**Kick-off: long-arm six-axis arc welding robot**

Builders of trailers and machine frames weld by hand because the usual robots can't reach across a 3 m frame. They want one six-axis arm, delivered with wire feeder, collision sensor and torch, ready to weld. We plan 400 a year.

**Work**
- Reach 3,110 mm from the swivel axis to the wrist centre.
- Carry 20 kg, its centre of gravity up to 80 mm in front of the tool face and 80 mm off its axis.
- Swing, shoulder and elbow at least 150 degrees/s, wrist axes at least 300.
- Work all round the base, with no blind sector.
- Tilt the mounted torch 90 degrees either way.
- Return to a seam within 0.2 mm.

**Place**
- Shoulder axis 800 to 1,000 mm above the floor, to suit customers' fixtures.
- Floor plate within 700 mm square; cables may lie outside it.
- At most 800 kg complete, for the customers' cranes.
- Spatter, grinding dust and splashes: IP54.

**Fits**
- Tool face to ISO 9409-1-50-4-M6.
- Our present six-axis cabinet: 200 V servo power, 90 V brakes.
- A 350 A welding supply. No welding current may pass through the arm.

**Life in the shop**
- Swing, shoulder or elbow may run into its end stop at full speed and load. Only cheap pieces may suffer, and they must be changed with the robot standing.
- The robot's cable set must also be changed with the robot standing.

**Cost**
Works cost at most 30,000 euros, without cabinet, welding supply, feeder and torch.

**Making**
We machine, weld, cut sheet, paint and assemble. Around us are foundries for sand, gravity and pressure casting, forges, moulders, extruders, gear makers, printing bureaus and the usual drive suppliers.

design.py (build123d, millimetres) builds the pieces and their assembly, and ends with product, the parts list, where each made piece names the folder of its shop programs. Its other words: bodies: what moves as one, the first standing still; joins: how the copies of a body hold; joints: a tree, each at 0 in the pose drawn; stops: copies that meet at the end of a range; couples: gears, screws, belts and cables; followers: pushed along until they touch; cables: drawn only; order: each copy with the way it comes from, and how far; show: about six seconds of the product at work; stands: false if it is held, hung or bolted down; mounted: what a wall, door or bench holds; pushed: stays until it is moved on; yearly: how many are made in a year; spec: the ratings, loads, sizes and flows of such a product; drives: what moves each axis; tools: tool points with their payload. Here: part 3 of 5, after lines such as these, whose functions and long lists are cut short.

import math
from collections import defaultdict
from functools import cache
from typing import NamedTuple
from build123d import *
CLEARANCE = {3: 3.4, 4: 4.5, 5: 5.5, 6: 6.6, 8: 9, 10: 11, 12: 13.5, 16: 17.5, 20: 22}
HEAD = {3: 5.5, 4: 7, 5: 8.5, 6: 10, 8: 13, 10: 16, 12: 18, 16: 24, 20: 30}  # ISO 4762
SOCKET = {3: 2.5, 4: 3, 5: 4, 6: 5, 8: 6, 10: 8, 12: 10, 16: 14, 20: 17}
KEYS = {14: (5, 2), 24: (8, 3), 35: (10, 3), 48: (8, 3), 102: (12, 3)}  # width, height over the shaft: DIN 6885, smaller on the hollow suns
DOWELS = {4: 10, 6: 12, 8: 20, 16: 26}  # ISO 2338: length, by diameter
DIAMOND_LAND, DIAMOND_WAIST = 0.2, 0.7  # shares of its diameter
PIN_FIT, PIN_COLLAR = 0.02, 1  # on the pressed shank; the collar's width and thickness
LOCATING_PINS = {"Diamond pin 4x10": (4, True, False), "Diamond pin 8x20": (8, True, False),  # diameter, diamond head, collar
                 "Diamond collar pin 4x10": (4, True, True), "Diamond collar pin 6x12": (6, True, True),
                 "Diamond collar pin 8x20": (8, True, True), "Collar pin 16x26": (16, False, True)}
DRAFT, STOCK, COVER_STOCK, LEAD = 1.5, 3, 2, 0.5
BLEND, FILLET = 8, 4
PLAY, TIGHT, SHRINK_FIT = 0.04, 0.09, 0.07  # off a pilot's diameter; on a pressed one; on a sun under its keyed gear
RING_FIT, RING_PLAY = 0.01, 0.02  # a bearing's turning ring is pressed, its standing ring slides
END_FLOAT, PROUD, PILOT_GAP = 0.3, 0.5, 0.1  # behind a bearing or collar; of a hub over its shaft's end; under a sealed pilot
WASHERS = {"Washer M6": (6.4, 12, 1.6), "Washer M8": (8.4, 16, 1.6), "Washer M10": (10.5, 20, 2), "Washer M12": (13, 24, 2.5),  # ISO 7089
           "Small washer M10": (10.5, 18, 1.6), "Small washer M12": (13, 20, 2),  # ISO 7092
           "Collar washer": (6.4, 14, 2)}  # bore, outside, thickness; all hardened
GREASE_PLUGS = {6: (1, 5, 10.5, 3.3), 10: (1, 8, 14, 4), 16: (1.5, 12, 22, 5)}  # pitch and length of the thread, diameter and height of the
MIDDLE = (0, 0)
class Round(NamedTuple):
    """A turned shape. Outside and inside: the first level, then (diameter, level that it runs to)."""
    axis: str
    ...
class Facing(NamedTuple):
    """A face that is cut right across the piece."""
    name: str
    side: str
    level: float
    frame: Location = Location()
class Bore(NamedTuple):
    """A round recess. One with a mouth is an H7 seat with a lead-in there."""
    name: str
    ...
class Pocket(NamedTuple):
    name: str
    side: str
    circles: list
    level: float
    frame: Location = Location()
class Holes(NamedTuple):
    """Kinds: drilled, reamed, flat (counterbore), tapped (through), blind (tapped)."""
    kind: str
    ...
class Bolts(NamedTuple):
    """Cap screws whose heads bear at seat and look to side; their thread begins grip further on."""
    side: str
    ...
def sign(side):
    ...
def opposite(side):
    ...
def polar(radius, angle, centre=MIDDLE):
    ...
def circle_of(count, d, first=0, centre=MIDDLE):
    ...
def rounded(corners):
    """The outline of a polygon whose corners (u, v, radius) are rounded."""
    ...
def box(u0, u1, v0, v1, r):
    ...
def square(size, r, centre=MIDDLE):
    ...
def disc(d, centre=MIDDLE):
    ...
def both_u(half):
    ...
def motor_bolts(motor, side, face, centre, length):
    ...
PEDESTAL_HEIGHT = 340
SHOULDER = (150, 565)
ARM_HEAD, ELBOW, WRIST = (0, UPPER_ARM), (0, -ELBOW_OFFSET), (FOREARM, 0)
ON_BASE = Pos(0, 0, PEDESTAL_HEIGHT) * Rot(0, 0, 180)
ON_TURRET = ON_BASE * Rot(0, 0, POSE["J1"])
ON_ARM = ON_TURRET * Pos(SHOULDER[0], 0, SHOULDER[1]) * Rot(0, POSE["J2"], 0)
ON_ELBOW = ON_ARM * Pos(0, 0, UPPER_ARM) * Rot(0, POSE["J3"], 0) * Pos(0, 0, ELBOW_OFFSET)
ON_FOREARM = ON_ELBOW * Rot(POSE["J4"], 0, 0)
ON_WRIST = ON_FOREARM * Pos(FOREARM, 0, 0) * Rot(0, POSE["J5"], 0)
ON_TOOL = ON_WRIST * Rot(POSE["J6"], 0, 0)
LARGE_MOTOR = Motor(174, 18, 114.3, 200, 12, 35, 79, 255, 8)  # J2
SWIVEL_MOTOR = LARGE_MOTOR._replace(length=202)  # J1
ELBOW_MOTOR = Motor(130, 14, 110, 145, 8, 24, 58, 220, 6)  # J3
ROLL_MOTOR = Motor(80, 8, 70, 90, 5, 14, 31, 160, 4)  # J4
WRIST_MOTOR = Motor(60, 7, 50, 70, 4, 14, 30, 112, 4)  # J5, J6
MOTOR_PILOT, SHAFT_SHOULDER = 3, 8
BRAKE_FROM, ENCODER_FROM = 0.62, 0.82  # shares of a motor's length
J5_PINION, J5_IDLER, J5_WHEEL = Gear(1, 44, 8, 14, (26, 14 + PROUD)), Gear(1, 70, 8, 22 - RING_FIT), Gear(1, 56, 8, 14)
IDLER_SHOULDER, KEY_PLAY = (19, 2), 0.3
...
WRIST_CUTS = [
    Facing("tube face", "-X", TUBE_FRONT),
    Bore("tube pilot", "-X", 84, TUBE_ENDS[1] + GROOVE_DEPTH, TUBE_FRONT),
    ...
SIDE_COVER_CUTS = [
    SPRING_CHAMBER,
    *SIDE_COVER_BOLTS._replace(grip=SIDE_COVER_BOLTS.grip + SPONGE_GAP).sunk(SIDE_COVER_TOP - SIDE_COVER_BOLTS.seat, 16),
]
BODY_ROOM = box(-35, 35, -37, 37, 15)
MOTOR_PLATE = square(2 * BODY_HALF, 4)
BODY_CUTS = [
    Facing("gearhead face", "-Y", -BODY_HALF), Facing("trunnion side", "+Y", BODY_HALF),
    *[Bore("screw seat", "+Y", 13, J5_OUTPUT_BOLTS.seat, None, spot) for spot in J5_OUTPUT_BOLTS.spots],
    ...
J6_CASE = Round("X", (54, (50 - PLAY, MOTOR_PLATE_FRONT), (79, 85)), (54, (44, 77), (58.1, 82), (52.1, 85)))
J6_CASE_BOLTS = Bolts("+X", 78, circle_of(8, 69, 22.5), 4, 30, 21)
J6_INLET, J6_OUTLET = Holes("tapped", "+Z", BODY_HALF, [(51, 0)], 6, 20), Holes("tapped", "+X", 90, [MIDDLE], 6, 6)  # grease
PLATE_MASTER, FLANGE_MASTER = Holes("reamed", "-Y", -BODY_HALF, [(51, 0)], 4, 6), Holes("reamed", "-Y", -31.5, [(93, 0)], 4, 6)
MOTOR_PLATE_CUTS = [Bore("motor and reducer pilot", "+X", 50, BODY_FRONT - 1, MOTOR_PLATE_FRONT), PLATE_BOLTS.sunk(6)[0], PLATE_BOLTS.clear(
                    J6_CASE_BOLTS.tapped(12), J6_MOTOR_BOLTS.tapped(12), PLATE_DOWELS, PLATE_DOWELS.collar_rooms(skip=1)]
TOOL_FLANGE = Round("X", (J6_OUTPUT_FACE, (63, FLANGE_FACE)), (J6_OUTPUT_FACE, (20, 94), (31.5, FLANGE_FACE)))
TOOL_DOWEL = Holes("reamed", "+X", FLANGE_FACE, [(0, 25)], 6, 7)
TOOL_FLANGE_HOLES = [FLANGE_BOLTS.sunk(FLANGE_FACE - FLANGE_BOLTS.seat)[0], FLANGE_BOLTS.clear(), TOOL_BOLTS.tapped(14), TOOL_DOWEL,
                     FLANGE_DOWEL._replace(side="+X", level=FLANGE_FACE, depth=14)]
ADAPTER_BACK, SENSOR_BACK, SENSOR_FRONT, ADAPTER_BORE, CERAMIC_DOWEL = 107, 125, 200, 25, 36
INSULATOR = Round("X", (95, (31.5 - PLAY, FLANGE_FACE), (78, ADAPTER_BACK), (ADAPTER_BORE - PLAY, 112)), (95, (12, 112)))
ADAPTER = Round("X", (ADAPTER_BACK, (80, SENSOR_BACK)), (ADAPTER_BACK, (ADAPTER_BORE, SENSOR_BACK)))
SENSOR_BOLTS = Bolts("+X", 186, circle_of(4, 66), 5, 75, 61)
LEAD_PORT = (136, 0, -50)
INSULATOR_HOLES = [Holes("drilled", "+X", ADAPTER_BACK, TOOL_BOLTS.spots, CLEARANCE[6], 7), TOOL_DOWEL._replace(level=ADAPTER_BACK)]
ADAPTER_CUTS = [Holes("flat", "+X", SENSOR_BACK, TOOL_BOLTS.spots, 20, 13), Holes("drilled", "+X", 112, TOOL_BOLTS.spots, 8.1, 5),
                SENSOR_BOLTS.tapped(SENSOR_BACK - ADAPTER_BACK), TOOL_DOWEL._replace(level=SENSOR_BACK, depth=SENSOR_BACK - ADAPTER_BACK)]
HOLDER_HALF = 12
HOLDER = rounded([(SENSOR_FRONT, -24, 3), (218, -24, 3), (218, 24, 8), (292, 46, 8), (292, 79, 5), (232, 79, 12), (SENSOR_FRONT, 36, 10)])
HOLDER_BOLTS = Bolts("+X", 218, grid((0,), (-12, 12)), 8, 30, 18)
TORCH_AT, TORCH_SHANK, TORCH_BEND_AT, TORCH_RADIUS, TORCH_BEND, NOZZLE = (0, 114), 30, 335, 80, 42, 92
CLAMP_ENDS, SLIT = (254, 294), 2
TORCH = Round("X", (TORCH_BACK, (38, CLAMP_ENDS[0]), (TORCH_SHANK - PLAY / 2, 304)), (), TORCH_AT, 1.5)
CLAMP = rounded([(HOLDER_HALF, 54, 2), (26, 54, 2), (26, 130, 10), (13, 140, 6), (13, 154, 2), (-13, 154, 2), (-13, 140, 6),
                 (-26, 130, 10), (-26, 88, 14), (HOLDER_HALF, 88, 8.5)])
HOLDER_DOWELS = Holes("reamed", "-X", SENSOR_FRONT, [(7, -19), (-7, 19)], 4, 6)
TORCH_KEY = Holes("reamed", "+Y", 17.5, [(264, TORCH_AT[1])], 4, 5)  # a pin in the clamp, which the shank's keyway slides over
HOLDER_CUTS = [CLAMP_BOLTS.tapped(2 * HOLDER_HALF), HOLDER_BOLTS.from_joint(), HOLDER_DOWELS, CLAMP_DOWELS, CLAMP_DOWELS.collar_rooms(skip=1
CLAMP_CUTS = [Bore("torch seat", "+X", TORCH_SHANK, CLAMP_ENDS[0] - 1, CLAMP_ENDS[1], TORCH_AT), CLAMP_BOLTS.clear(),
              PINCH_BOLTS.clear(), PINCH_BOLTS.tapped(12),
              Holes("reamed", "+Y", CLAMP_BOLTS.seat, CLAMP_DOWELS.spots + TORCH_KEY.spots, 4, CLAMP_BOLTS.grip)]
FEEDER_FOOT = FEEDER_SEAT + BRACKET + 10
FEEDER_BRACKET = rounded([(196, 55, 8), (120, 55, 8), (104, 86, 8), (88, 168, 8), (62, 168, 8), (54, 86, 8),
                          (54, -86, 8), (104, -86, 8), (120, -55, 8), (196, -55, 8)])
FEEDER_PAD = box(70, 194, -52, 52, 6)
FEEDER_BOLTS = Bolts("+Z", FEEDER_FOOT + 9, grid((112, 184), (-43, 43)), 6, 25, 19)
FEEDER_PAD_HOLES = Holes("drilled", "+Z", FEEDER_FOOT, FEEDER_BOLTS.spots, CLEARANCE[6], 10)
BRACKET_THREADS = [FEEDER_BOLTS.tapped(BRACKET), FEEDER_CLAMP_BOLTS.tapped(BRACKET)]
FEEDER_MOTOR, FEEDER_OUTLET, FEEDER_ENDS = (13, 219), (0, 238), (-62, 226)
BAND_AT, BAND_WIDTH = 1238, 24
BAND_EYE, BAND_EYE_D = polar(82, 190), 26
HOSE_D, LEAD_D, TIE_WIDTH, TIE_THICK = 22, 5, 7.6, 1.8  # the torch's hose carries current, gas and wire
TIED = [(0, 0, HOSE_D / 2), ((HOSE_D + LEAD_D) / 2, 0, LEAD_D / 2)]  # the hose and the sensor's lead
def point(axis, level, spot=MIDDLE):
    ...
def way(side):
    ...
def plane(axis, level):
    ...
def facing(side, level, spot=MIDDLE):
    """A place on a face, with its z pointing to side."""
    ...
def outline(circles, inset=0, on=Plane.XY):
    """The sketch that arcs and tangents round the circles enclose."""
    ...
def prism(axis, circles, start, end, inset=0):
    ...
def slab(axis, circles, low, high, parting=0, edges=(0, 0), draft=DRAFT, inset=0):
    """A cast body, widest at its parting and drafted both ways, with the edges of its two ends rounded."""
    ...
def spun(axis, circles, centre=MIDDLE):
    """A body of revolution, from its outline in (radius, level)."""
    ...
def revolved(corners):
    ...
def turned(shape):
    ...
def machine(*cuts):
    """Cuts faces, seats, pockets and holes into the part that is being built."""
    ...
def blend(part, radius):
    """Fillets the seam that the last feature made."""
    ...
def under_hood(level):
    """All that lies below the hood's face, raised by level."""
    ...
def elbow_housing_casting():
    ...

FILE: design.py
@cache
def elbow_housing_rooms():
    with BuildPart() as inside:
        add(slab("Y", ELBOW_ROOM, ELBOW_SIDES[0] + ELBOW_WALL, ELBOW_SIDES[1] - ELBOW_WALL, edges=(10, 10)))
        add(under_hood(-HOOD_LEDGE), mode=Mode.INTERSECT)
        add(prism("Y", disc(ELBOW_RING + 12, ELBOW), -BLEND, ARM_INNER), mode=Mode.SUBTRACT)
        add([slab("X", disc(BOLT_BOSS, at), BOLT_BOSS_END, ELBOW_FACE, ELBOW_FACE, (4, 0)) for at in GEAR_CASE_BOLTS.spots], mode=Mode.SUBTRACT)
        add(ON_HOOD * prism("Z", HOOD_OPENING, -HOOD_LEDGE - 10, HOOD_RIM))
    grease = slab("Y", disc(J3_GREASE_ROOM - 2 * STOCK, ELBOW), J3_GREASE_FLOOR + STOCK, J3_CASE_FACE + STOCK, ARM_INNER, (6, 0))
    return [inside.part, grease]


def make_elbow_housing():
    with BuildPart() as part:
        add(elbow_housing_casting())
        add(elbow_housing_rooms(), mode=Mode.SUBTRACT)
        machine(*ELBOW_CUTS)
    return part.part


def hood_dome(wall):
    with BuildPart() as part:
        loft([outline(box(*sides, 24), wall, plane("Z", height - 1.3 * wall)) for height, *sides in HOOD_ROWS])
    return part.part


def elbow_hood_casting():
    with BuildPart() as part:
        add(slab("Z", HOOD_FLANGE, -COVER_STOCK, HOOD_RIM, -COVER_STOCK, (0, 2)))
        add(hood_dome(0))
        blend(part, FILLET)
    return part.part


def make_elbow_hood():
    with BuildPart() as part:
        add(elbow_hood_casting())
        add(hood_dome(HOOD_WALL), mode=Mode.SUBTRACT)
        machine(*HOOD_CUTS)
    return part.part


def gear_case_casting():
    with BuildPart() as part:
        add(slab("X", disc(GEAR_CASE), ELBOW_FACE - STOCK, GEAR_CASE_FRONT + STOCK, edges=(0, 8)))
        add(spun("X", GEAR_CASE_ROOM), mode=Mode.SUBTRACT)
    return part.part


def make_gear_case():
    with BuildPart() as part:
        add(gear_case_casting())
        machine(*GEAR_CASE_CUTS)
    return part.part


# ---------------------------------------------------------------- forearm and wrist

def make_forearm_cone():
    with BuildPart() as part:
        add(spun("X", CONE))
        add(spun("X", CONE_ROOM), mode=Mode.SUBTRACT)
        machine(*CONE_CUTS)
    return part.part


def make_forearm_tube():
    with BuildPart() as part:
        add(spun("X", TUBE))
        add(spun("X", TUBE_ROOM), mode=Mode.SUBTRACT)
        machine(*TUBE_CUTS)
    return part.part


def wrist_section(x, right, left, right_half, left_half, fullness, wall):
    """A rounded section that is a circle at fullness 2, and taller on the gear side."""
    points = []
    for angle in range(0, 360, 15):
        across, up = polar(1, angle)
        reach = (abs(across) ** fullness + abs(up) ** fullness) ** (-1 / fullness)
        share = (1 + reach * across) / 2
        half = right_half + (left_half - right_half) * share - wall
        points.append((right + wall + (left - right - 2 * wall) * share, half * reach * up))
    with BuildSketch(plane("X", x)) as sketch:
        with BuildLine():
            Spline(points, periodic=True)
        make_face()
    return sketch.sketch


@cache
def wrist_housing_casting():
    with BuildPart() as part:
        loft([wrist_section(*row, 0) for row in WRIST_ROWS])
        add(prism("Y", GEAR_CHEEK, -FORK_GAP + 6, GEAR_FACE - 6))
        blend(part, FILLET)
        add(prism("Y", CABLE_CHEEK, 16, CABLE_FACE + 6))
        add(slab("Z", box(1100, 1950, GEAR_FACE - 4, CABLE_FACE + 4, 5), -80, 80), mode=Mode.INTERSECT)
        add(spun("X", WRIST_FLANGE))
        blend(part, BLEND)
    return part.part


@cache
def wrist_housing_rooms():
    with BuildPart() as inside:
        loft([wrist_section(*row, WRIST_WALL) for row in WRIST_ROWS])
        add(prism("Z", box(1240, FORK_ROOT - 12, J5_MOTOR_FACE + STOCK, 70, 8), -80, 80), mode=Mode.INTERSECT)
        add(prism("X", disc(NECK_BORE), TUBE_FRONT - 40, TUBE_FRONT + 40))
        add(prism("Y", MOTOR_WINDOW, 10, CABLE_FACE + 5))
    with BuildPart() as fork:
        add(prism("Z", box(FORK_ROOT, 1900, -FORK_GAP, FORK_GAP, 5), -70, 70))
        add(prism("Y", disc(GEARHEAD_CORE, WRIST), GEAR_FACE - 5, 0))
    return [inside.part, fork.part]


def make_wrist_housing():
    with BuildPart() as part:
        add(wrist_housing_casting())
        add(wrist_housing_rooms(), mode=Mode.SUBTRACT)
        machine(*WRIST_CUTS)
    return part.part


def side_cover_casting():
    with BuildPart() as part:
        add(slab("Y", CABLE_CHEEK, SIDE_COVER_FOOT - COVER_STOCK, SIDE_COVER_TOP, edges=(0, 4), draft=4, inset=-0.1))
        with BuildSketch():
            Polygon(*SIDE_COVER_NOSE, align=None)
        extrude(amount=60, both=True, mode=Mode.SUBTRACT)
    return part.part


def side_cover_room():
    return slab("Y", SIDE_COVER_ROOM, SIDE_COVER_FOOT - COVER_STOCK, SIDE_COVER_CEILING, edges=(0, 3), draft=4)


def make_side_cover():
    with BuildPart() as part:
        add(side_cover_casting())
        add(side_cover_room(), mode=Mode.SUBTRACT)
        machine(Facing("joint face", "-Y", CABLE_FACE))
        add([prism("Y", disc(SIDE_COVER_BOSS, at), SIDE_COVER_FOOT, CABLE_FACE) for at in SIDE_COVER_BOLTS.spots])
        machine(*SIDE_COVER_CUTS)
    return part.part


def make_gear_cover():
    with BuildPart() as part:
        extrude(outline(GEAR_CHEEK, on=plane("Y", GEAR_FACE)), GEAR_COVER)
        machine(GEAR_COVER_BOLTS.clear(), J5_PLUGS)
    return part.part


def gasket(cheek, room, face, bolts, hole, thick):
    with BuildPart() as part:
        with BuildSketch(plane("Y", face)):
            add(outline(cheek))
            add(outline(room), mode=Mode.SUBTRACT)
            with Locations(bolts.spots):
                Circle(hole / 2, mode=Mode.SUBTRACT)
        extrude(amount=thick, dir=way(bolts.side))
    return part.part


def make_side_cover_gasket():
    return gasket(CABLE_CHEEK, disc(SPRING_CHAMBER.d + 1, WRIST) + SIDE_COVER_ROOM[1:], CABLE_FACE, SIDE_COVER_BOLTS, SIDE_COVER_BOSS, SPONGE)


def make_gear_cover_gasket():
    return gasket(GEAR_CHEEK, GEAR_ROOM, GEAR_FACE, GEAR_COVER_BOLTS, CLEARANCE[GEAR_COVER_BOLTS.size], GASKET)


def tilting_body_casting():
    return slab("Z", box(BODY_BACK, BODY_FRONT + 4, -BODY_HALF - STOCK, BODY_HALF + STOCK, 6), -BODY_HALF, BODY_HALF, edges=(4, 4))


def tilting_body_room():
    return prism("X", BODY_ROOM, BODY_BACK + 7, BODY_FRONT + 5)


def make_tilting_body():
    with BuildPart() as part:
        add(tilting_body_casting())
        add(tilting_body_room(), mode=Mode.SUBTRACT)
        machine(*BODY_CUTS)
    return part.part


def make_motor_plate():
    with BuildPart() as part:
        extrude(outline(MOTOR_PLATE, on=plane("X", BODY_FRONT)), MOTOR_PLATE_FRONT - BODY_FRONT)
        machine(*MOTOR_PLATE_CUTS, J6_INLET, PLATE_MASTER)
    return part.part


def make_trunnion():
    return turned_and_drilled(TRUNNION, TRUNNION_BOLTS.clear(), DRUM_BOLTS.blind())


def make_cable_drum():
    with BuildPart() as part:
        add(turned(DRUM))
        add(prism("Y", DRUM_SLOT, DRUM_ROOM[0], DRUM_TOP), mode=Mode.SUBTRACT)
        machine(*DRUM_BOLTS.sunk(DRUM_TOP - DRUM_BOLTS.seat), Holes("flat", "-Y", TRUNNION_END, TRUNNION_BOLTS.spots, HEAD[3] + 1.5, 4))
    return part.part


def make_tool_flange():
    return turned_and_drilled(TOOL_FLANGE, *TOOL_FLANGE_HOLES, FLANGE_MASTER)


# ---------------------------------------------------------------- bought gears; tubes and studs

def turned_and_drilled(shape, *holes):
    with BuildPart() as part:
        add(turned(shape))
        machine(*holes)
    return part.part


def gear_blank(gear):
    hub, start = ([(gear.hub[0], 0)], -gear.hub[1]) if gear.hub else ([], 0)
    shoulder = [IDLER_SHOULDER] if gear == J5_IDLER else []
    return Round("Z", (start, *hub, (gear.tip, gear.width)), (start, *shoulder, (gear.bore, gear.width)), lead=0.3)


def key(shaft, start, end, play=0):
    """A parallel key on the +x side of a shaft along z; with play, its keyway."""
    width, height = KEYS[shaft]
    return prism("Z", box(0.43 * shaft, shaft / 2 + height + play, -width / 2, width / 2, 0), start, end)


@cache
def make_gear(gear):
    """Involute teeth of 20 degrees, the first on the x axis."""
    pitch = gear.module * gear.teeth / 2
    base, root, past = pitch * math.cos(math.radians(20)), pitch - 1.25 * gear.module, pitch + 1.2 * gear.module

    def involute(radius):
        angle = math.acos(min(base / radius, 1))
        return math.tan(angle) - angle

    def flank(radius, hand):
        half_gap = (math.pi / 2 + BACKLASH) / gear.teeth + involute(radius) - involute(pitch)
        return polar(radius, hand * math.degrees(half_gap))

    with BuildSketch() as gap:
        with BuildLine():
            for hand in (1, -1):
                ThreePointArc(flank(root, hand), flank(pitch, hand), flank(past, hand))
            for radius in (root, past):
                Line(flank(radius, 1), flank(radius, -1))
        make_face()
    with BuildPart() as part:
        add(turned(gear_blank(gear)))
        with BuildSketch():
            with PolarLocations(0, gear.teeth, 180 / gear.teeth):
                add(gap.sketch)
        extrude(amount=gear.width, mode=Mode.SUBTRACT, clean=False)
        if gear != J5_IDLER:
            add(key(gear.bore, gear_blank(gear).outside[0], gear.width, KEY_PLAY), mode=Mode.SUBTRACT, clean=False)
    return part.part


def make_j1_guard_tube():
    return turned_and_drilled(J1_GUARD)


def make_j4_guard_tube():
    return turned_and_drilled(J4_GUARD)


def make_idler_stud():
    return turned_and_drilled(IDLER_STUD)


# ---------------------------------------------------------------- panel, board, stop and mounts

def make_connector_panel():
    with BuildPart() as part:
        with BuildSketch(plane("X", PANEL_FACE)):
            add(outline(BOX_OUTLINE, 2))
            with Locations(*PLUGS.values()):
                RectangleRounded(*PLUG_CUTOUT, 3, mode=Mode.SUBTRACT)
            with Locations(BATTERY):
                RectangleRounded(BATTERY_CUTOUT, BATTERY_CUTOUT, 10, mode=Mode.SUBTRACT)
        extrude(amount=PANEL)
        machine(*PANEL_HOLES)
    return part.part


def make_junction_board():
    with BuildPart() as part:
        with BuildSketch():
            Rectangle(*BOARD_SIZE)
            with Locations(BOARD_HOLES):
                Circle(1.6, mode=Mode.SUBTRACT)
        extrude(amount=BOARD)
    return part.part

def guard(corners, side, toe, bolts):
    """A sheet that stands on the turret, on a folded foot."""
    with BuildPart() as part:
        inside, foot = side + GUARD_SHEET, GUARD_SEAT + GUARD_SHEET
        section = rounded([(side, GUARD_SEAT, 2 * GUARD_SHEET), (toe, GUARD_SEAT, 0), (toe, foot, 0),
                           (inside, foot, GUARD_SHEET), (inside, GUARD_TOP, 0), (side, GUARD_TOP, 0)])
        extrude(outline(section, on=Plane.YZ), 300, both=True)
        root = [(corners[k][0], GUARD_SEAT, 0) for k in (-1, 0)]
        extrude(outline(rounded(root + corners), on=Plane.XZ), -toe, mode=Mode.INTERSECT)
        machine(bolts._replace(frame=Location()).clear())
    return part.part


def make_motor_guard():
    return guard(GUARD_CORNERS, GUARD_SIDE, GUARD_FOOT, GUARD_BOLTS)


def make_cable_shield():
    return guard(SHIELD_CORNERS, SHIELD_SIDE, SHIELD_FOOT, SHIELD_BOLTS)


def make_stop_pin():
    return turned_and_drilled(STOP_PIN, STOP_PIN_THREAD)


def make_j1_stop_pin():
    return turned_and_drilled(J1_PIN)


def make_crush_cup():
    return turned_and_drilled(CRUSH_CUP, *CUP_CUTS)


def make_stop_block():
    with BuildPart() as part:
        add(prism("Z", STOP_BLOCK, STOP_FLOOR, TABLE_FACE))
        machine(*STOP_BLOCK_CUTS)
    return part.part


def make_stop_plate():
    with BuildPart() as part:
        add(prism("Z", STOP_POSTS, STOP_FACE, STOP_FLOOR))
        machine(STOP_PLATE_HOLES, PIVOT_SEAT)
    return part.part


def make_stop_lever():
    with BuildPart() as part:
        extrude(outline(STOP_LEVER, on=plane("Z", LEVER_LEVEL)), LEVER_THICK / 2, both=True)
        machine(Bore("pivot hole", "+Z", PIVOT_D + 0.3, STOP_FACE, None, LEVER_PIVOT))
    return part.part


def make_j3_zero_plate():
    """A pointer by which J3 is brought near zero before the gauge pin goes in."""
    with BuildPart() as part:
        add(prism("Y", J3_ZERO, ELBOW_SIDES[1], J3_ZERO_BOLTS.seat))
        machine(J3_ZERO_BOLTS._replace(frame=Location()).clear())
    return part.part


def make_outrigger():
    with BuildPart() as part:
        with BuildSketch(plane("Z", OUTRIGGER_SEAT)) as sketch:
            add([outline(OUTRIGGER), outline(disc(TRUMPET_D, TRUMPET_AT))])
            fillet(sketch.vertices().sort_by_distance(TRUMPET_AT)[:2], 30)
        extrude(amount=OUTRIGGER_THICK)
        machine(Bore("trumpet hole", "+Z", TRUMPET_HOLE, OUTRIGGER_SEAT, None, TRUMPET_AT), OUTRIGGER_BOLTS.clear(),
                TRUMPET_BOLTS.moved(*TRUMPET_AT).clear())
    return part.part


def make_feeder_bracket():
    with BuildPart() as part:
        extrude(outline(FEEDER_BRACKET, on=plane("Z", FEEDER_SEAT)), BRACKET)
        machine(BRACKET_BOLTS.clear(), *BRACKET_THREADS)
    return part.part


def make_feeder_insulator():
    with BuildPart() as part:
        add(prism("Z", FEEDER_PAD, FEEDER_SEAT + BRACKET, FEEDER_FOOT))
        machine(FEEDER_PAD_HOLES)
    return part.part


def make_insulating_disc():
    return turned_and_drilled(INSULATOR, *INSULATOR_HOLES)


def make_sensor_adapter():
    return turned_and_drilled(ADAPTER, *ADAPTER_CUTS)


def make_torch_arm():
    with BuildPart() as part:
        extrude(outline(HOLDER, on=Plane.XZ), HOLDER_HALF, both=True)
        machine(*HOLDER_CUTS)
    return part.part


def make_torch_clamp():
    with BuildPart() as part:
        add(prism("X", CLAMP, *CLAMP_ENDS))
        machine(*CLAMP_CUTS)
        add(prism("X", box(-SLIT / 2, SLIT / 2, TORCH_AT[1], 160, 0), *CLAMP_ENDS), mode=Mode.SUBTRACT)
    return part.part


# ---------------------------------------------------------------- bought: motors and reducers

def groove(side, level, bore, centre=MIDDLE):
    """Cuts a face groove for an O-ring of that bore."""
    middle = (bore + O_RING_CORD) / 2
    ring = spun("Z", box(middle - GROOVE_WIDTH / 2, middle + GROOVE_WIDTH / 2, -GROOVE_DEPTH, 0, 0))
    add(facing(side, level, centre) * ring, mode=Mode.SUBTRACT)


def octagon(across, top, bottom):
    with BuildPart() as part:
        with BuildSketch(plane("Z", bottom)):
            RegularPolygon(across / 2, 8, major_radius=False, rotation=22.5)
        extrude(amount=top - bottom)
        chamfer(part.edges().group_by(Axis.Z)[0], across / 40)
    return part.part


def cap_size(motor):
    return min(motor.square - 6, 92)


def sockets(motor):
    """Where the power and the encoder cable end on a motor."""
    out = motor.square * 0.575 - 1
    if motor == WRIST_MOTOR:
        return (out, 0, -37), (out, 0, -53)
    return (out, 0, -0.5 * motor.length), (cap_size(motor) / 2 + 0.075 * motor.square, 0, -0.9 * motor.length)


def socket_size(motor):
    return min(0.2 * motor.square, 28)


def socket(motor, at):
    (out, _, level), d, (near, far, deep) = at, socket_size(motor), PLUG_LATCH
    latch = [(d, out - far), (d - 2 * deep, out - near)] if motor == WRIST_MOTOR else []
    return turned(Round("X", (out - 0.08 * motor.square, *latch, (d, out)), (), (0, level), 0))


@cache
def make_motor_plug():
    """A push-pull plug, whose sleeve latches in the socket's groove."""
    (d, length), bore, (near, far, deep) = MOTOR_PLUG, socket_size(WRIST_MOTOR) + PLAY, PLUG_LATCH
    with BuildPart() as part:
        add(turned(Round("Z", (-far, (d, length)), lead=0.3)))
        add(revolved([(0, -far), (bore / 2, -far), (bore / 2 - deep, -near), (bore / 2, -near), (bore / 2, 0), (0, 0)]), mode=Mode.SUBTRACT)
    return part.part


@cache
def make_stator(motor):
    with BuildPart() as part:
        extrude(outline(square(motor.square, motor.square / 8)), -motor.plate)
        add(turned(Round("Z", (-1, (motor.pilot - PLAY, MOTOR_PILOT)))))
        add(octagon(motor.square - 2, -motor.plate, -BRAKE_FROM * motor.length))
        add([socket(motor, at) for at in sockets(motor) if at[2] > -BRAKE_FROM * motor.length])
        add(rotor_body(motor, 0.1, 1), mode=Mode.SUBTRACT)
        machine(motor_bolts(motor, "-Z", 0, MIDDLE, 0).clear())
        groove("+Z", 0, O_RINGS[motor])
    return part.part


def rotor_body(motor, play=0, gap=0):
    """Encoder disc, brake disc, magnets and journals; with play and gap, the room that they turn in."""
    long, journal = motor.length, motor.shaft + 4 + play
    return turned(Round("Z", (-0.92 * long - gap, (0.5 * cap_size(motor) + gap, -0.9 * long + gap), (8 + gap, -0.76 * long - play),
                              (0.7 * motor.square + gap, -0.72 * long + play), (journal, -0.56 * long - play),
                              (0.5 * motor.square + gap, -0.14 * long + play), (journal, SHAFT_SHOULDER)), lead=0))


def shaft_thread(motor):
    return Holes("blind", "+Z", motor.reach, [MIDDLE], motor.end_screw, 3 * motor.end_screw)


@cache
def make_rotor(motor):
    with BuildPart() as part:
        add(rotor_body(motor))
        add(turned(Round("Z", (0, (motor.shaft, motor.reach)))))
        add(key(motor.shaft, SHAFT_SHOULDER + 2, motor.reach - 2))
        machine(shaft_thread(motor))
    return part.part


@cache
def make_brake(motor):
    with BuildPart() as part:
        add(octagon(0.92 * motor.square, -BRAKE_FROM * motor.length, -ENCODER_FROM * motor.length))
        add(rotor_body(motor, 0.1, 1), mode=Mode.SUBTRACT)
    return part.part


@cache
def make_encoder(motor):
    with BuildPart() as part:
        add(octagon(cap_size(motor), -ENCODER_FROM * motor.length, -motor.length))
        if motor != WRIST_MOTOR:
            add(socket(motor, sockets(motor)[1]))
        add(rotor_body(motor, 0.1, 1), mode=Mode.SUBTRACT)
    return part.part


def grease_way(shape, port, seal):
    """Cuts the way through a carrier to the port in the casting on its face, and the groove round it."""
    machine(port.mate()._replace(depth=shape.outside[-1][1] - shape.outside[0]))
    groove(opposite(port.side), port.level, O_RINGS[seal], port.spots[0])


def make_j1_case():
    with BuildPart() as part:
        add(turned(J1_CASE))
        machine(*J1_CASE_BOLTS.sunk(J1_CASE_BOLTS.seat - J1_CASE.outside[0]))
        groove("+Z", J1_CASE.outside[-1][1], O_RINGS["large case"])
    return part.part


def make_j1_carrier():
    with BuildPart() as part:
        add(turned(J1_CARRIER))
        machine(J1_CARRIER_BOLTS.blind(), J1_DOWEL.mate())
        groove("-Z", J1_SEAT, O_RINGS["J1 carrier"])
        grease_way(J1_CARRIER, J1_GREASE_WAY, "J1 grease")
    return part.part


def make_case(shape, bolts, seal):
    with BuildPart() as part:
        add(turned(shape))
        machine(bolts.clear())
        groove(opposite(bolts.side), shape.outside[0], O_RINGS[seal], shape.centre)
    return part.part


def make_carrier(shape, bolts, pin, seal, spur=None):
    """A cycloidal reducer's output; the spur gears on its three cranks lie in pockets of its face."""
    face = shape.outside[-1][1]
    with BuildPart() as part:
        add(turned(shape))
        machine(bolts.blind(), pin.mate())
        groove(bolts.side, face, O_RINGS[seal], shape.centre)
        for at in circle_of(3, 2 * spur[1], spur[2], shape.centre) if spur else []:
            machine(Bore("crank pocket", bolts.side, spur[0] + 5, face - 30, None, at))
            add(turned(Round(shape.axis, (face - 31, (24, face - 26), (spur[0], face - 12), (16, face - 6)), (), at)))
    return part.part


def make_j4_carrier():
    with BuildPart() as part:
        add(make_carrier(J4_CARRIER, CONE_BOLTS, J4_DOWEL, "J4 carrier"))
        grease_way(J4_CARRIER, J4_GREASE_WAY, "J4 grease")
    return part.part


def make_sun(shape, wheel, seat, toward):
    with BuildPart() as part:
        add(turned(shape))
        add(facing("+" + shape.axis, seat) * key(wheel.bore, 0, toward * (wheel.width - 1)))
    return part.part


def make_input(shape, motor):
    with BuildPart() as part:
        add(turned(shape))
        add(key(motor.shaft, SHAFT_SHOULDER, motor.reach - 1, KEY_PLAY), mode=Mode.SUBTRACT)
    return part.part


def make_j5_case():
    with BuildPart() as part:
        add(turned(J5_CASE))
        machine(*J5_CASE_BOLTS.sunk(6))
        add(turned(J5_GROOVE), mode=Mode.SUBTRACT)
    return part.part


def make_j6_case():
    with BuildPart() as part:
        add(turned(J6_CASE))
        machine(*J6_CASE_BOLTS.sunk(7))
        groove("-X", MOTOR_PLATE_FRONT, O_RINGS["J6 case"])
    return part.part


def make_gearhead_input():
    with BuildPart() as part:
        add(turned(J5_INPUT))
        add(facing("+Y", GEAR_LEVEL, WRIST) * key(J5_WHEEL.bore, 1, J5_WHEEL.width))
        machine(J5_INPUT_THREAD)
    return part.part


# ---------------------------------------------------------------- bought: standard parts and fittings

def hexagon(across, start, end):
    return prism("Z", [(*at, 0) for at in circle_of(6, across / math.cos(math.radians(30)))], start, end)


@cache
def make_screw(size, length):
    tip, r, head = min(0.12 * size, 0.6), size / 2, HEAD[size] / 2
    with BuildPart() as part:
        add(revolved([(0, -length), (r - tip, -length), (r, tip - length), (r, 0), (head, 0), (head, 0.9 * size),
                      (head - 0.1 * size, size), (0, size)]))
        add(hexagon(SOCKET[size], 0.45 * size, size), mode=Mode.SUBTRACT)
    return part.part


@cache
def make_stop_bolt():
    with BuildPart() as part:
        add(turned(Round("Z", (-STOP_BOLTS.length, (STOP_BOLTS.size, 1)))))
        add(hexagon(STOP_BOLT_HEAD[0], 0, STOP_BOLT_HEAD[1]))
    return part.part


@cache
def make_grease_plug(size):
    _, length, collar, height = GREASE_PLUGS[size]
    with BuildPart() as part:
        add(turned(Round("Z", (-length, (size, 0), (collar, height)))))
        add(hexagon(size / 2, height - size / 2, height), mode=Mode.SUBTRACT)
    return part.part


def make_set_screw(size, length):
    with BuildPart() as part:
        add(turned(Round("Z", (-length, (size, 0)))))
        add(hexagon(size / 2, -0.6 * size, 0), mode=Mode.SUBTRACT)
    return part.part


@cache
def make_ring(bore, outside, width, lead=0):
    return turned_and_drilled(Round("Z", (0, (outside, width)), (0, (bore, width)), lead=lead))


@cache
def make_locating_pin(name):
    """The lower half is its head, with a diamond's lands on the y axis; the upper half is the shank that is pressed in."""
    d, diamond, collar = LOCATING_PINS[name]
    half, land, waist = DOWELS[d] / 2, DIAMOND_LAND * d / 2, DIAMOND_WAIST * d / 2
    with BuildPart() as part:
        add(turned(Round("Z", (0, (d - PLAY, half), (d + PIN_FIT, 2 * half)), lead=d / 10)))
        if diamond:
            with BuildSketch():
                Circle(d)
                Polygon(*both_u([(land, -d / 2), (waist, 0), (land, d / 2)]), align=None, mode=Mode.SUBTRACT)
            extrude(amount=half, mode=Mode.SUBTRACT)
        if collar:
            with BuildSketch(Plane.XY.offset(half)):
                Circle(d / 2 + PIN_COLLAR)
            extrude(amount=-PIN_COLLAR)
    return part.part


def ball_track(name, play=0):
    bore, outside, width = BEARINGS[name]
    return spun("Z", [((bore + outside) / 4, width / 2, (outside - bore) / 8 + play)])


@cache
def make_inner_ring(name):
    bore, outside, width = BEARINGS[name]
    with BuildPart() as part:
        add(make_ring(bore, (bore + outside) / 2 - BEARING_GAP, width, 0.3))
        add(ball_track(name))
    return part.part


@cache
def make_outer_ring(name):
    bore, outside, width = BEARINGS[name]
    with BuildPart() as part:
        add(make_ring((bore + outside) / 2 + BEARING_GAP, outside, width, 0.3))
        add(ball_track(name, RING_PLAY), mode=Mode.SUBTRACT)
    return part.part


def make_lip_seal(shaft, outside, width):
    r, rim, wall = shaft / 2, outside / 2 + 0.05, min(width / 4, 1.5)
    return revolved([(r + 1, 0), (rim, 0), (rim, width), (rim - wall, width), (rim - wall, 2), (r + 2.5, 2), (r + 2, width - 1),
                     (r + 0.5, width - 1), (r - 0.25, width - 2), (r - 0.25, width - 2.5)])


def make_drum_grommet():
    with BuildPart() as part:
        with BuildSketch(plane("Y", DRUM_ROOM[0])):
            Circle(DRUM_BORE / 2 + 0.4)
            with Locations(GROMMET_SLOTS):
                Rectangle(FLAT_CABLE, FLAT_WIDTH, mode=Mode.SUBTRACT)
        extrude(amount=DRUM_ROOM[0] - TRUNNION_END)
    return part.part


@cache
def make_guard_bush():
    r, bore = J1_GUARD.inside[1][0] / 2 + 0.2, J1_GUARD.inside[1][0] / 2 - BUSH_WALL
    return spun("Z", rounded([(bore, -BUSH_LENGTH, 1), (r, -BUSH_LENGTH, 0.5), (r, 0, 0), (r + 3, 0, 0), (r + 3, BUSH_LIP, 1), (bore, BUSH_LIP, 4)]))


def make_trumpet():
    bore, hole, rim, top = TRUMPET_BORE / 2, TRUMPET_HOLE / 2 - 0.3, TRUMPET_D / 2, OUTRIGGER_TOP + TRUMPET_FLARE
    with BuildPart() as part:
        add(spun("Z", rounded([(bore, OUTRIGGER_SEAT - 6, 5), (hole, OUTRIGGER_SEAT - 6, 1), (hole, OUTRIGGER_TOP, 0), (rim, OUTRIGGER_TOP, 0),
                               (rim, top, 5), (bore, top, TRUMPET_FLARE)])))
        machine(TRUMPET_BOLTS.tapped(17))
    return part.part


@cache
def make_grommet(hole, collar):
    return turned_and_drilled(Round("Z", (-8, (hole + 0.4, 0), (hole + 6, collar)), (-8, (hole - 4, collar))))


@cache
def make_o_ring(bore):
    return Torus((bore + O_RING_CORD) / 2, O_RING_CORD / 2)


@cache
def make_anchor():
    """What stands above the floor: stud, washer and nut."""
    size = ANCHORS.size
    with BuildPart() as part:
        add(turned(Round("Z", (-PLATE, (size, 0), (1.85 * size, 3), (size, 1.5 * size)), lead=1)))
        add(hexagon(1.5 * size, 3, 3 + 0.9 * size))
    return part.part


def make_plug_block():
    """Two couplings on one foot, where J6's round cables meet its flat ones."""
    with BuildPart() as part:
        add(prism("Y", PLUG_BLOCK, CABLE_FACE, PLUG_BLOCK_BOLTS.seat))
        add([prism("Y", box(*PLUG_BLOCK_ENDS, z - 5, z + 5, 2), CABLE_FACE, PLUG_BLOCK_TOP) for z in (-PLUG_PITCH / 2, PLUG_PITCH / 2)])
        machine(PLUG_BLOCK_BOLTS.clear())
    return part.part


@cache
def make_eye_bolt():
    with BuildPart() as part:  # DIN 580 M16
        add(revolved([(0, -27), (8, -27), (8, 0), (17.5, 0), (17.5, 5), (11, 12), (0, 12)]))
        with Locations((0, 0, 32)):
            Torus(24.5, 7, rotation=(90, 0, 90))
    return part.part


@cache
def make_connector():
    """Bulkhead housing with its insert, and the hood of the controller's cable."""
    with BuildPart() as part:
        extrude(outline(box(-21.5, 21.5, -56.5, 56.5, 4)), 4)
        extrude(outline(box(-16.5, 16.5, -42, 42, 3)), -INSERT_DEPTH)
        extrude(outline(box(-20, 20, -45, 45, 4)), 28)
        add(slab("Z", box(-21.5, 21.5, -46.5, 46.5, 8), 28, 76, edges=(0, 4), draft=3))
        add(hexagon(27, 76, HOOD_HEIGHT))
        machine(Holes("drilled", "+Z", 4, PLUG_BOLTS.spots, CLEARANCE[4], 4))
    return part.part


def make_battery_box():
    mouth = BATTERY_BOLTS.level(4)
    with BuildPart() as part:
        add(prism("X", BATTERY_LID, mouth, PANEL_FACE))
        add(prism("X", square(BATTERY_CUTOUT - 1, 10, BATTERY), PANEL_FACE, BATTERY_END))
        machine(BATTERY_BOLTS.clear(), Holes("flat", "-X", mouth, CELL_SPOTS, CELL + 1.3, CELL_LENGTH))
    return part.part


def make_battery_lid():
    with BuildPart() as part:
        add(prism("X", BATTERY_LID, BATTERY_BOLTS.seat, BATTERY_BOLTS.level(4)))
        machine(BATTERY_BOLTS.clear())
    return part.part


@cache
def make_standoff():
    with BuildPart() as part:
        add(hexagon(5.5, 0, STANDOFF))
        add(prism("Z", disc(3), -5, 0))
        machine(STANDOFF_THREAD)
    return part.part


def make_feeder():
    """Four-roll wire drive with its motor and terminal box, pressure handle, door knob, inlet and torch socket."""
    with BuildPart() as part:
        add(prism("Z", FEEDER_PAD, FEEDER_FOOT, FEEDER_BOLTS.seat))
        add(slab("Y", box(40, 184, FEEDER_FOOT + 4, 272, 8), -34, 34, edges=(3, 3)))
        add(turned(Round("Y", (-40, (116, 36), (128, 50), (120, 90), (52, 104)), (), FEEDER_MOTOR, 1.5)))
        add([turned(Round("Y", (88, (12, 95)), (), at, 1)) for at in circle_of(3, 92, 20, FEEDER_MOTOR)])
        add(slab("Y", rounded([(38, 244, 4), (50, 190, 4), (20, 182, 4), (8, 236, 4)][::-1]), 88, 110, 88, (0, 2)))
        add(turned(Round("Y", (30, (16, 40), (30, 50)), (), (134, 220), 2)))
        add(slab("Y", box(134, 178, 176, 196, 3), 30, 38))
        add(turned(Round("Z", (262, (12, 302), (30, 358)), (), (188, 14), 2)))
        add(turned(Round("X", (180, (52, 200), (36, FEEDER_ENDS[1])), (), FEEDER_OUTLET, 2)))
        add(turned(Round("X", (FEEDER_ENDS[0], (18, -40)), (), (0, FEEDER_MOTOR[1]), 1)))
        machine(FEEDER_BOLTS.clear())
    return part.part


def make_band():
    ends = BAND_AT, BAND_AT + BAND_WIDTH
    with BuildPart() as part:
        add(prism("X", disc(2 * WRIST_NECK + 4), *ends))
        add(prism("X", [(*BAND_EYE, BAND_EYE_D / 2 + 3), (*MIDDLE, 1)], *ends))
        add(prism("Z", disc(11, (BAND_AT + BAND_WIDTH / 2, WRIST_NECK + 5)), -14, 14))
        add([prism("X", hole, *ends) for hole in (disc(2 * WRIST_NECK + 0.2), disc(BAND_EYE_D, BAND_EYE))], mode=Mode.SUBTRACT)
    return part.part


def across_hose(spot, ahead):
    """A frame on the hose: z runs along it, x points to the outside of its loop."""
    return Plane(spot, x_dir=Axis.Y.direction.cross(Vector(ahead)), z_dir=ahead).location


def make_cable_tie():
    with BuildPart() as part:
        with BuildSketch():
            add(outline([(u, v, r + TIE_THICK) for u, v, r in TIED]))
            with Locations((0, -HOSE_D / 2 - TIE_THICK)):
                Rectangle(TIE_WIDTH, TIE_WIDTH)
            add(outline(TIED), mode=Mode.SUBTRACT)
        extrude(amount=TIE_WIDTH / 2, both=True)
    return part.part


def make_collision_sensor():
    with BuildPart() as part:
        add(turned(Round("X", (SENSOR_BACK - 5, (ADAPTER_BORE - PLAY, SENSOR_BACK), (80, 146), (76, 150),
                               (80, SENSOR_BOLTS.seat), (52, SENSOR_FRONT)), lead=0.8)))
        add(turned(Round("Z", (LEAD_PORT[2], (12, -30)), (), LEAD_PORT[:2])))
        machine(SENSOR_BOLTS.clear(), HOLDER_BOLTS.blind(), HOLDER_DOWELS.mate(), HOLDER_DOWELS.mate().collar_rooms(skip=1),
                TOOL_DOWEL.mate()._replace(level=SENSOR_BACK))
    return part.part


def make_torch_body():
    (x, z), half = TORCH_KEY.spots[0], (TORCH_KEY.d + PLAY) / 2
    with BuildPart() as part:
        add(turned(TORCH))
        machine(Pocket("keyway", "+Y", [(x - half, z, half), (TORCH_BEND_AT, z, half)], TORCH_KEY.level - TORCH_KEY.depth - END_FLOAT))
    return part.part


def torch_nozzle():
    """The nozzle's frame: x is the way the wire leaves."""
    return Pos(TORCH_BEND_AT, 0, TORCH_AT[1] - TORCH_RADIUS) * Rot(0, TORCH_BEND, 0) * Pos(0, 0, TORCH_RADIUS)


def make_torch_neck():
    with BuildPart() as part:
        bend = outline(disc(18, TORCH_AT), on=plane("X", TORCH_BEND_AT))
        extrude(bend, TORCH.outside[-1][1] - TORCH_BEND_AT)
        revolve(bend, Axis((TORCH_BEND_AT, 0, TORCH_AT[1] - TORCH_RADIUS), (0, 1, 0)), TORCH_BEND)
        nozzle = [(0, 0), (9, 0), (9, 20), (12.5, 22), (12.5, 70), (9, NOZZLE), (8, NOZZLE), (8, 60), (4, 60), (3, NOZZLE), (0, NOZZLE)]
        add(torch_nozzle() * facing("+X", 0) * revolved(nozzle))
    return part.part


# ---------------------------------------------------------------- places, bodies and order of assembly

FRAME = {"base": ON_BASE, "turret": ON_TURRET, "upper arm": ON_ARM, "elbow": ON_ELBOW, "forearm": ON_FOREARM, "wrist": ON_WRIST,
         "tool": ON_TOOL, "J1 sun": ON_TURRET, "J1 rotor": ON_TURRET, "J2 rotor": ON_TURRET, "J3 rotor": ON_ELBOW,
         "J4 sun": ON_ELBOW, "J4 rotor": ON_ELBOW, "J5 input": ON_FOREARM, "idler 1": ON_FOREARM, "idler 2": ON_FOREARM,
         "J5 rotor": ON_FOREARM, "J6 rotor": ON_WRIST, "J1 stop": ON_TURRET}
MOTOR_NAMES = {SWIVEL_MOTOR: "Swivel motor", LARGE_MOTOR: "Shoulder motor", ELBOW_MOTOR: "Elbow motor", ROLL_MOTOR: "Roll motor", WRIST_MOTOR: "Wrist motor"}
MOTORS = {  # size, the body that carries it, its place there
    "J1": (SWIVEL_MOTOR, "turret", facing("-Z", J1_MOTOR_FACE, J1_MOTOR_AT) * Rot(0, 0, 90)),
    "J2": (LARGE_MOTOR, "turret", facing("+Y", J2_MOTOR_FACE, SHOULDER) * Rot(0, 0, 180)),
    "J3": (ELBOW_MOTOR, "elbow", facing("+Y", J3_MOTOR_FACE, ELBOW) * Rot(0, 0, 180)),
    "J4": (ROLL_MOTOR, "elbow", facing("+X", ELBOW_FACE, J4_MOTOR_AT) * Rot(0, 0, 90)),
    "J5": (WRIST_MOTOR, "forearm", facing("-Y", J5_MOTOR_FACE, J5_MOTOR_AT) * Rot(0, 0, 180)),
    "J6": (WRIST_MOTOR, "wrist", facing("+X", BODY_FRONT)),
}
PLACES, BODIES, BODY_OF, JOINS, DRIVEN_BY = defaultdict(list), {body: [] for body in FRAME}, {}, [], {}


def copies(piece, body, *places, join=None):
    """Enters copies of a piece at places in its body's frame, and gives their names."""
    names = []
    for place in places or [Location()]:
        PLACES[piece].append(FRAME[body] * place)
        names.append(f"{piece}-{len(PLACES[piece])}")
        BODY_OF[names[-1]] = body
    BODIES[body] += names
    JOINS.extend([name, *join] for name in names if join)
    return names


def at(frame, *spot):
    return list((frame * Pos(*spot)).position)


def along(frame, direction):
    return list(((frame * Pos(direction)).position - frame.position).normalized())


def put(names, side, travel, frame=Location()):
    return [{"put": names, "from": along(FRAME[BODY_OF[names[0]]] * frame, way(side)), "travel": travel}]

def first(names):
    return [{"put": names}]


def group(name, body, side, travel, *steps):
    return [{"group": name, "steps": sum(steps, [])}, {"put": ["@" + name], "from": along(FRAME[body], way(side)), "travel": travel}]


def screw(bolts, body):
    places = [bolts.frame * facing(bolts.side, bolts.seat, spot) for spot in bolts.spots]
    return put(copies(f"Screw M{bolts.size}x{bolts.length}", body, *places), bolts.side, bolts.length + 60, bolts.frame)


def on_washers(bolts, washer):
    return bolts._replace(seat=bolts.level(-WASHERS[washer][2]))


def screw_on_washers(bolts, body, washer):
    washers = copies(washer, body, *[facing(bolts.side, bolts.seat, spot) for spot in bolts.spots])
    return put(washers, bolts.side, bolts.length + 100) + screw(on_washers(bolts, washer), body)


def earth(bolt, body):
    return put(copies("Earth lug", body, facing(bolt.side, bolt.level(bolt.grip), bolt.spots[0])), bolt.side, 40) + screw(bolt, body)


def screw_in_pockets(bolts, body):
    """Washers and screws that are laid into their pockets from the side, and set with an offset drive."""
    def path(spot):
        return [list(Vector(along(FRAME[body], way(bolts.side))) * (bolts.length + 2)), list(Vector(along(FRAME[body], (0, *spot))) * 60)]

    washer = f"Washer M{bolts.size}"
    return [{"put": copies(piece, body, facing(bolts.side, seat, spot)), "path": path(spot)} for spot in bolts.spots
            for piece, seat in ((washer, bolts.seat), (f"Screw M{bolts.size}x{bolts.length}", on_washers(bolts, washer).seat))]


def o_ring(name, body, side, level, centre=MIDDLE, frame=Location()):
    place = frame * facing(side, level, centre) * Pos(0, 0, -GROOVE_DEPTH / 2)
    return put(copies(f"O-ring {O_RINGS[name]}", body, place), side, 30, frame)


def bearing(name, inner, outer, seat, place):
    """Inner and outer: the body of each ring. Seat: the copy that its turning ring is pressed to. Its place is in the inner one's frame."""
    return [copy for ring, body in (("inner", inner), ("outer", outer))
            for copy in copies(f"Bearing {name} {ring} ring", body, FRAME[body].inverse() * FRAME[inner] * place,
                               join=(seat, "press") if body == BODY_OF[seat] else None)]


def end_screw(size, body, end):
    """Washer and screw that hold a gear on the end of its shaft."""
    thickness = END_WASHERS[size][2]
    return put(copies(f"End washer M{size}", body, end), "+Z", 20, end) + screw(Bolts("+Z", thickness, [MIDDLE], size, round(2.5 * size), thickness, end), body)


def motor_unit(joint, gear, bolts, pinion=None, phase=0, draw_bolt=None):
    """A motor is fitted with its pinion or input gear and its O-ring, and then bolted on."""
    motor, body, place = MOTORS[joint]
    name, rotor, shaft = MOTOR_NAMES[motor], joint + " rotor", place * Rot(0, 0, phase + (180 / pinion.teeth if pinion else 0))
    DRIVEN_BY[joint] = copies(name + " stator", body, place) + copies(name + " rotor", rotor, shaft)
    steps = first(DRIVEN_BY[joint] + copies(name + " brake", body, place) + copies(name + " encoder", body, place))
    steps += o_ring(motor, body, "+Z", 0, frame=place)
    if pinion:
        steps += put(copies(gear, rotor, shaft * Pos(0, 0, motor.reach + PROUD - pinion.width)), "+Z", 100, place)
        steps += end_screw(motor.end_screw, rotor, shaft * Pos(0, 0, motor.reach + PROUD))
    else:
        steps += put(copies(gear, rotor, shaft), "+Z", 100, place) + screw(draw_bolt._replace(frame=shaft), rotor)
    return group(joint + " motor", body, bolts.side, 220, steps) + screw(bolts, body)


def idler(number):
    spot, body = IDLERS_AT[number - 1], f"idler {number}"
    stud = copies("Idler stud", "forearm", Pos(spot[0], 0, 0))
    place = facing("-Y", GEAR_LEVEL + J5_IDLER.width, spot)
    gear = copies("J5 idler", body, place * Rot(0, 0, number * 180 / J5_IDLER.teeth))
    rings = bearing("6900", "forearm", body, gear[0], place * Pos(0, 0, IDLER_SHOULDER[1]))
    return group(body, "forearm", "-Y", 40, first(gear), put(rings, "-Y", 20), put(stud, "+Y", 20))


def dowels(holes, body, seat):
    """Pins that stand in the seat and clock the piece with these holes."""
    places = [facing(holes.side, holes.level - sign(holes.side) * DOWELS[holes.d] / 2, spot) for spot in holes.spots]
    return put(copies(f"Dowel {holes.d}x{DOWELS[holes.d]}", body, *places, join=(seat, "press")), opposite(holes.side), 30)


def locating_pins(kind, holes, body, seat, pilot=MIDDLE):
    """The same with heads that slide in. A diamond's lands stand square to the line from the pilot."""
    level = holes.level - sign(holes.side) * DOWELS[holes.d] / 2
    tips = [point(holes.side, level, spot) for spot in holes.spots]
    places = [Plane(tip, tip - point(holes.side, level, pilot), way(holes.side)).location for tip in tips]
    return put(copies(f"{kind} {holes.d}x{DOWELS[holes.d]}", body, *places, join=(seat, "press")), opposite(holes.side), 30)


def pin_pair(kind, holes, body, seat):
    """A round dowel that locates a piece, and a diamond pin that clocks it."""
    locates, clocks = holes.spots
    return dowels(holes._replace(spots=[locates]), body, seat) + locating_pins(kind, holes._replace(spots=[clocks]), body, seat, locates)


def sealed_cover(name, bolts, gap):
    lift = Pos(way(bolts.side) * gap)
    return (put(copies(name + " gasket", "forearm"), bolts.side, 40) + put(copies(name, "forearm", lift), bolts.side, 40)
            + screw(bolts._replace(frame=lift), "forearm"))


def grease_plugs(holes, body):
    return put(copies(f"Grease plug M{holes.d}", body, *[facing(holes.side, holes.level, spot) for spot in holes.spots]), holes.side, 40)


X, Y, Z = Vector(1, 0, 0), Vector(0, 1, 0), Vector(0, 0, 1)
# Nothing grips the harness between the base's cable entry and the turret. It lies in a slack bow on the pedestal, so that J1's
# half turn either way twists 1.17 m of it: 155 degrees a metre.
THROUGH_J1 = [*[("base", point("X", x, BASE_INLET), X) for x in (BASE_BACK - BOX_FLOOR, -250)], ("base", (30, 160, 40), X),
              ("base", (170, 80, 40), -Y), ("base", (76, 0, 46), -X), ("base", (0, 0, 122), Z), ("turret", (0, 0, 340), Z)]
OVER_THE_TABLE = [("turret", (-10, y, 410), -Y) for y in (-80, -150)]
UP_THE_ARM = [("turret", (-14, 60, 392), (-0.1, 1, 0)), ("turret", point("Y", DUCT_FACE - 6, DUCT_INLET), Y),
              *[("turret", point("Y", DUCT_JOINT + HARNESS_HEIGHT, polar(far, HARNESS_SLOPE, HARNESS_AT)), X + Z) for far in (-112, 34)],
              ("upper arm", (0, 238, 0), -Y),
              ("upper arm", (0, 182, 58), Z), ("upper arm", (0, 185, 500), Z), ("upper arm", (ARM_OUTLET[0], 200, 895), Z),
              ("upper arm", point("Y", 145, ARM_OUTLET), -Y), ("upper arm", point("Y", 110, ARM_OUTLET), -Y)]
J3_LOOP = [("upper arm", (-20, 50, 860), -Z), ("upper arm", (-20, -15, 755), (-0.2, -1, 0)), ("upper arm", (-45, -85, 840), (-0.35, 0, 1)),
           *[("elbow", (LOOP_AT[0], LOOP_SEAT - HARNESS_HEIGHT, LOOP_AT[1] + up), Z) for up in (-12, 12)]]  # 620 free; J3's ends take 520
INTO_ELBOW = [("elbow", (-180, -90, -130), (0.1, -1, 0.8)), ("elbow", (-98, -196, -68), X),
              *[("elbow", point("Y", INLET_FACE + depth, ELBOW_INLET), Y) for depth in (-ENTRY_THICK, 22)]]
DOWN_THE_FOREARM = [("elbow", (-42, -24, -54), (0.6, 1, 0.6)), ("elbow", (10, 6, -8), (1, 0, 0.25)), ("elbow", (100, 0, 0), X),
                    ("forearm", (400, 0, 0), X), ("forearm", (TUBE_FRONT, 0, 0), X), ("forearm", (1490, 0, 0), X)]
UNDER_SIDE_COVER = [("forearm", (1553, 40, 0), (0.35, 1, 0)), ("forearm", (1584, 66, 0), X), ("forearm", (1650, 66, 0), X)]
INTO_ARM, TO_OUTLET = THROUGH_J1 + UP_THE_ARM[:-3], THROUGH_J1 + UP_THE_ARM
TO_ELBOW = TO_OUTLET + J3_LOOP
TO_WRIST = TO_ELBOW + INTO_ELBOW + DOWN_THE_FOREARM
HARNESS = {  # route; for the power and the encoder cable: diameter, place in the bundle, points after the route
    "J1": (THROUGH_J1 + OVER_THE_TABLE, (12, (-14, -17), [("turret", (-85, -250, 430), (-1, 0, 0.6))]),
           (6, (-24, -8), [("turret", (-60, -205, 500), (-0.5, 0, 1))])),
    "J2": (THROUGH_J1 + OVER_THE_TABLE, (12, (2, -24), [("turret", (-12, -215, 480), Z)]), (6, (14, -19), [("turret", (25, -290, 490), Z)])),
    "J3": (TO_ELBOW, (10, (-12, 0), [("elbow", (-130, -76, -200), (0.3, -1, 0.4))]), (6, (-9, 9), [("elbow", (-150, -120, -205), -Y)])),
    "J4": (TO_ELBOW + INTO_ELBOW, (7, (9, 0), [("elbow", (-52, -80, -30), Z), ("elbow", (-52, -80, 45), Z), ("elbow", (0, -72, 86), X)]),
           (5, (0, 8), [("elbow", (-60, -70, -30), Z), ("elbow", (-64, -62, 42), Z), ("elbow", (-44, -66, 64), X)])),
    "J5": (TO_WRIST, (5, (2.7, 2.7), []), (5, (-2.7, -2.7), [])),
    "J6": (TO_WRIST + UNDER_SIDE_COVER, (5, (2.7, -2.7), []), (5, (-2.7, 2.7), [])),
}
SOCKET_LEADS, EARTH_LEAD = [(TO_ELBOW, 5, place) for place in ((0, -9), (8, 9))], (INTO_ARM, 4, (8, -8))
LEADS = [(route, d, place) for route, *pair in HARNESS.values() for d, place, _ in pair] + SOCKET_LEADS + [EARTH_LEAD]
# The feeder's leads are clamped on the connector box, the upper arm and the elbow. Between the box and the trumpet they hang in
# a loop of 2.1 m in a sleeve; J1's ends take 1.6 m of it, and J2's front end 0.3 m. With their bow behind the arm, 1.15 m lie
# across J3, whose ends take 1.05 m.
ON_BOX_CLAMP, ON_ARM_CLAMP = facing("+Z", BOX_CLAMP_SEAT, BOX_CLAMP_AT), facing("-Y", ARM_CLAMP_SEAT, ARM_CLAMP_AT)
TO_BOX_CLAMP = [("base", (-700, 60, 18 - PEDESTAL_HEIGHT), (1, 0.6, 0)), ("base", (-400, 215, -120), (0.3, 0.1, 1)),
                ("base", (-350, 130, 166), -Y), *[("base", (ON_BOX_CLAMP * Pos(0, y, LEAD_HEIGHT)).position, -Y) for y in (14, -14)]]
SLEEVE_D = 38
ON_FLOOR = SLEEVE_D / 2 - PEDESTAL_HEIGHT
HANGING_LOOP = [("base", (ON_BOX_CLAMP * Pos(0, -55, LEAD_HEIGHT)).position, -Y), *[("base", (-340, -285, z), -Z) for z in (36, -190)],
                ("base", (-340, -420, ON_FLOOR), -Y), ("base", (-470, -550, ON_FLOOR), -X), ("base", (-600, -420, ON_FLOOR), Y),
                ("base", (-575, -280, -185), (0.25, 0.2, 1)), ("base", (-430, -190, 250), (0.3, 0.2, 1)),
                ("turret", point("Z", OUTRIGGER_SEAT - 20, TRUMPET_AT), Z)]
TO_ARM_CLAMP = [*TO_BOX_CLAMP, *HANGING_LOOP, ("turret", (-200, -264, 660), (1, 0.55, 0.6)), ("upper arm", (-204, -40, 245), (0.36, 0.48, 1)),
                ("upper arm", (-112, 60, 500), (0.4, 0.33, 1)), *[("upper arm", (ON_ARM_CLAMP * Pos(0, y, LEAD_HEIGHT)).position, Z) for y in (-14, 14)]]
TO_ARM_HEAD = [*TO_ARM_CLAMP, ("upper arm", (-112, 35, 790), (-0.9, -1, 0)), ("upper arm", (-178, -100, 865), Z),
               ("upper arm", (-134, 40, 965), (0.28, 1, 0.1)), ("upper arm", (-120, 134, 1060), Z), ("upper arm", (-130, 138, 1180), (-0.05, 0, 1))]
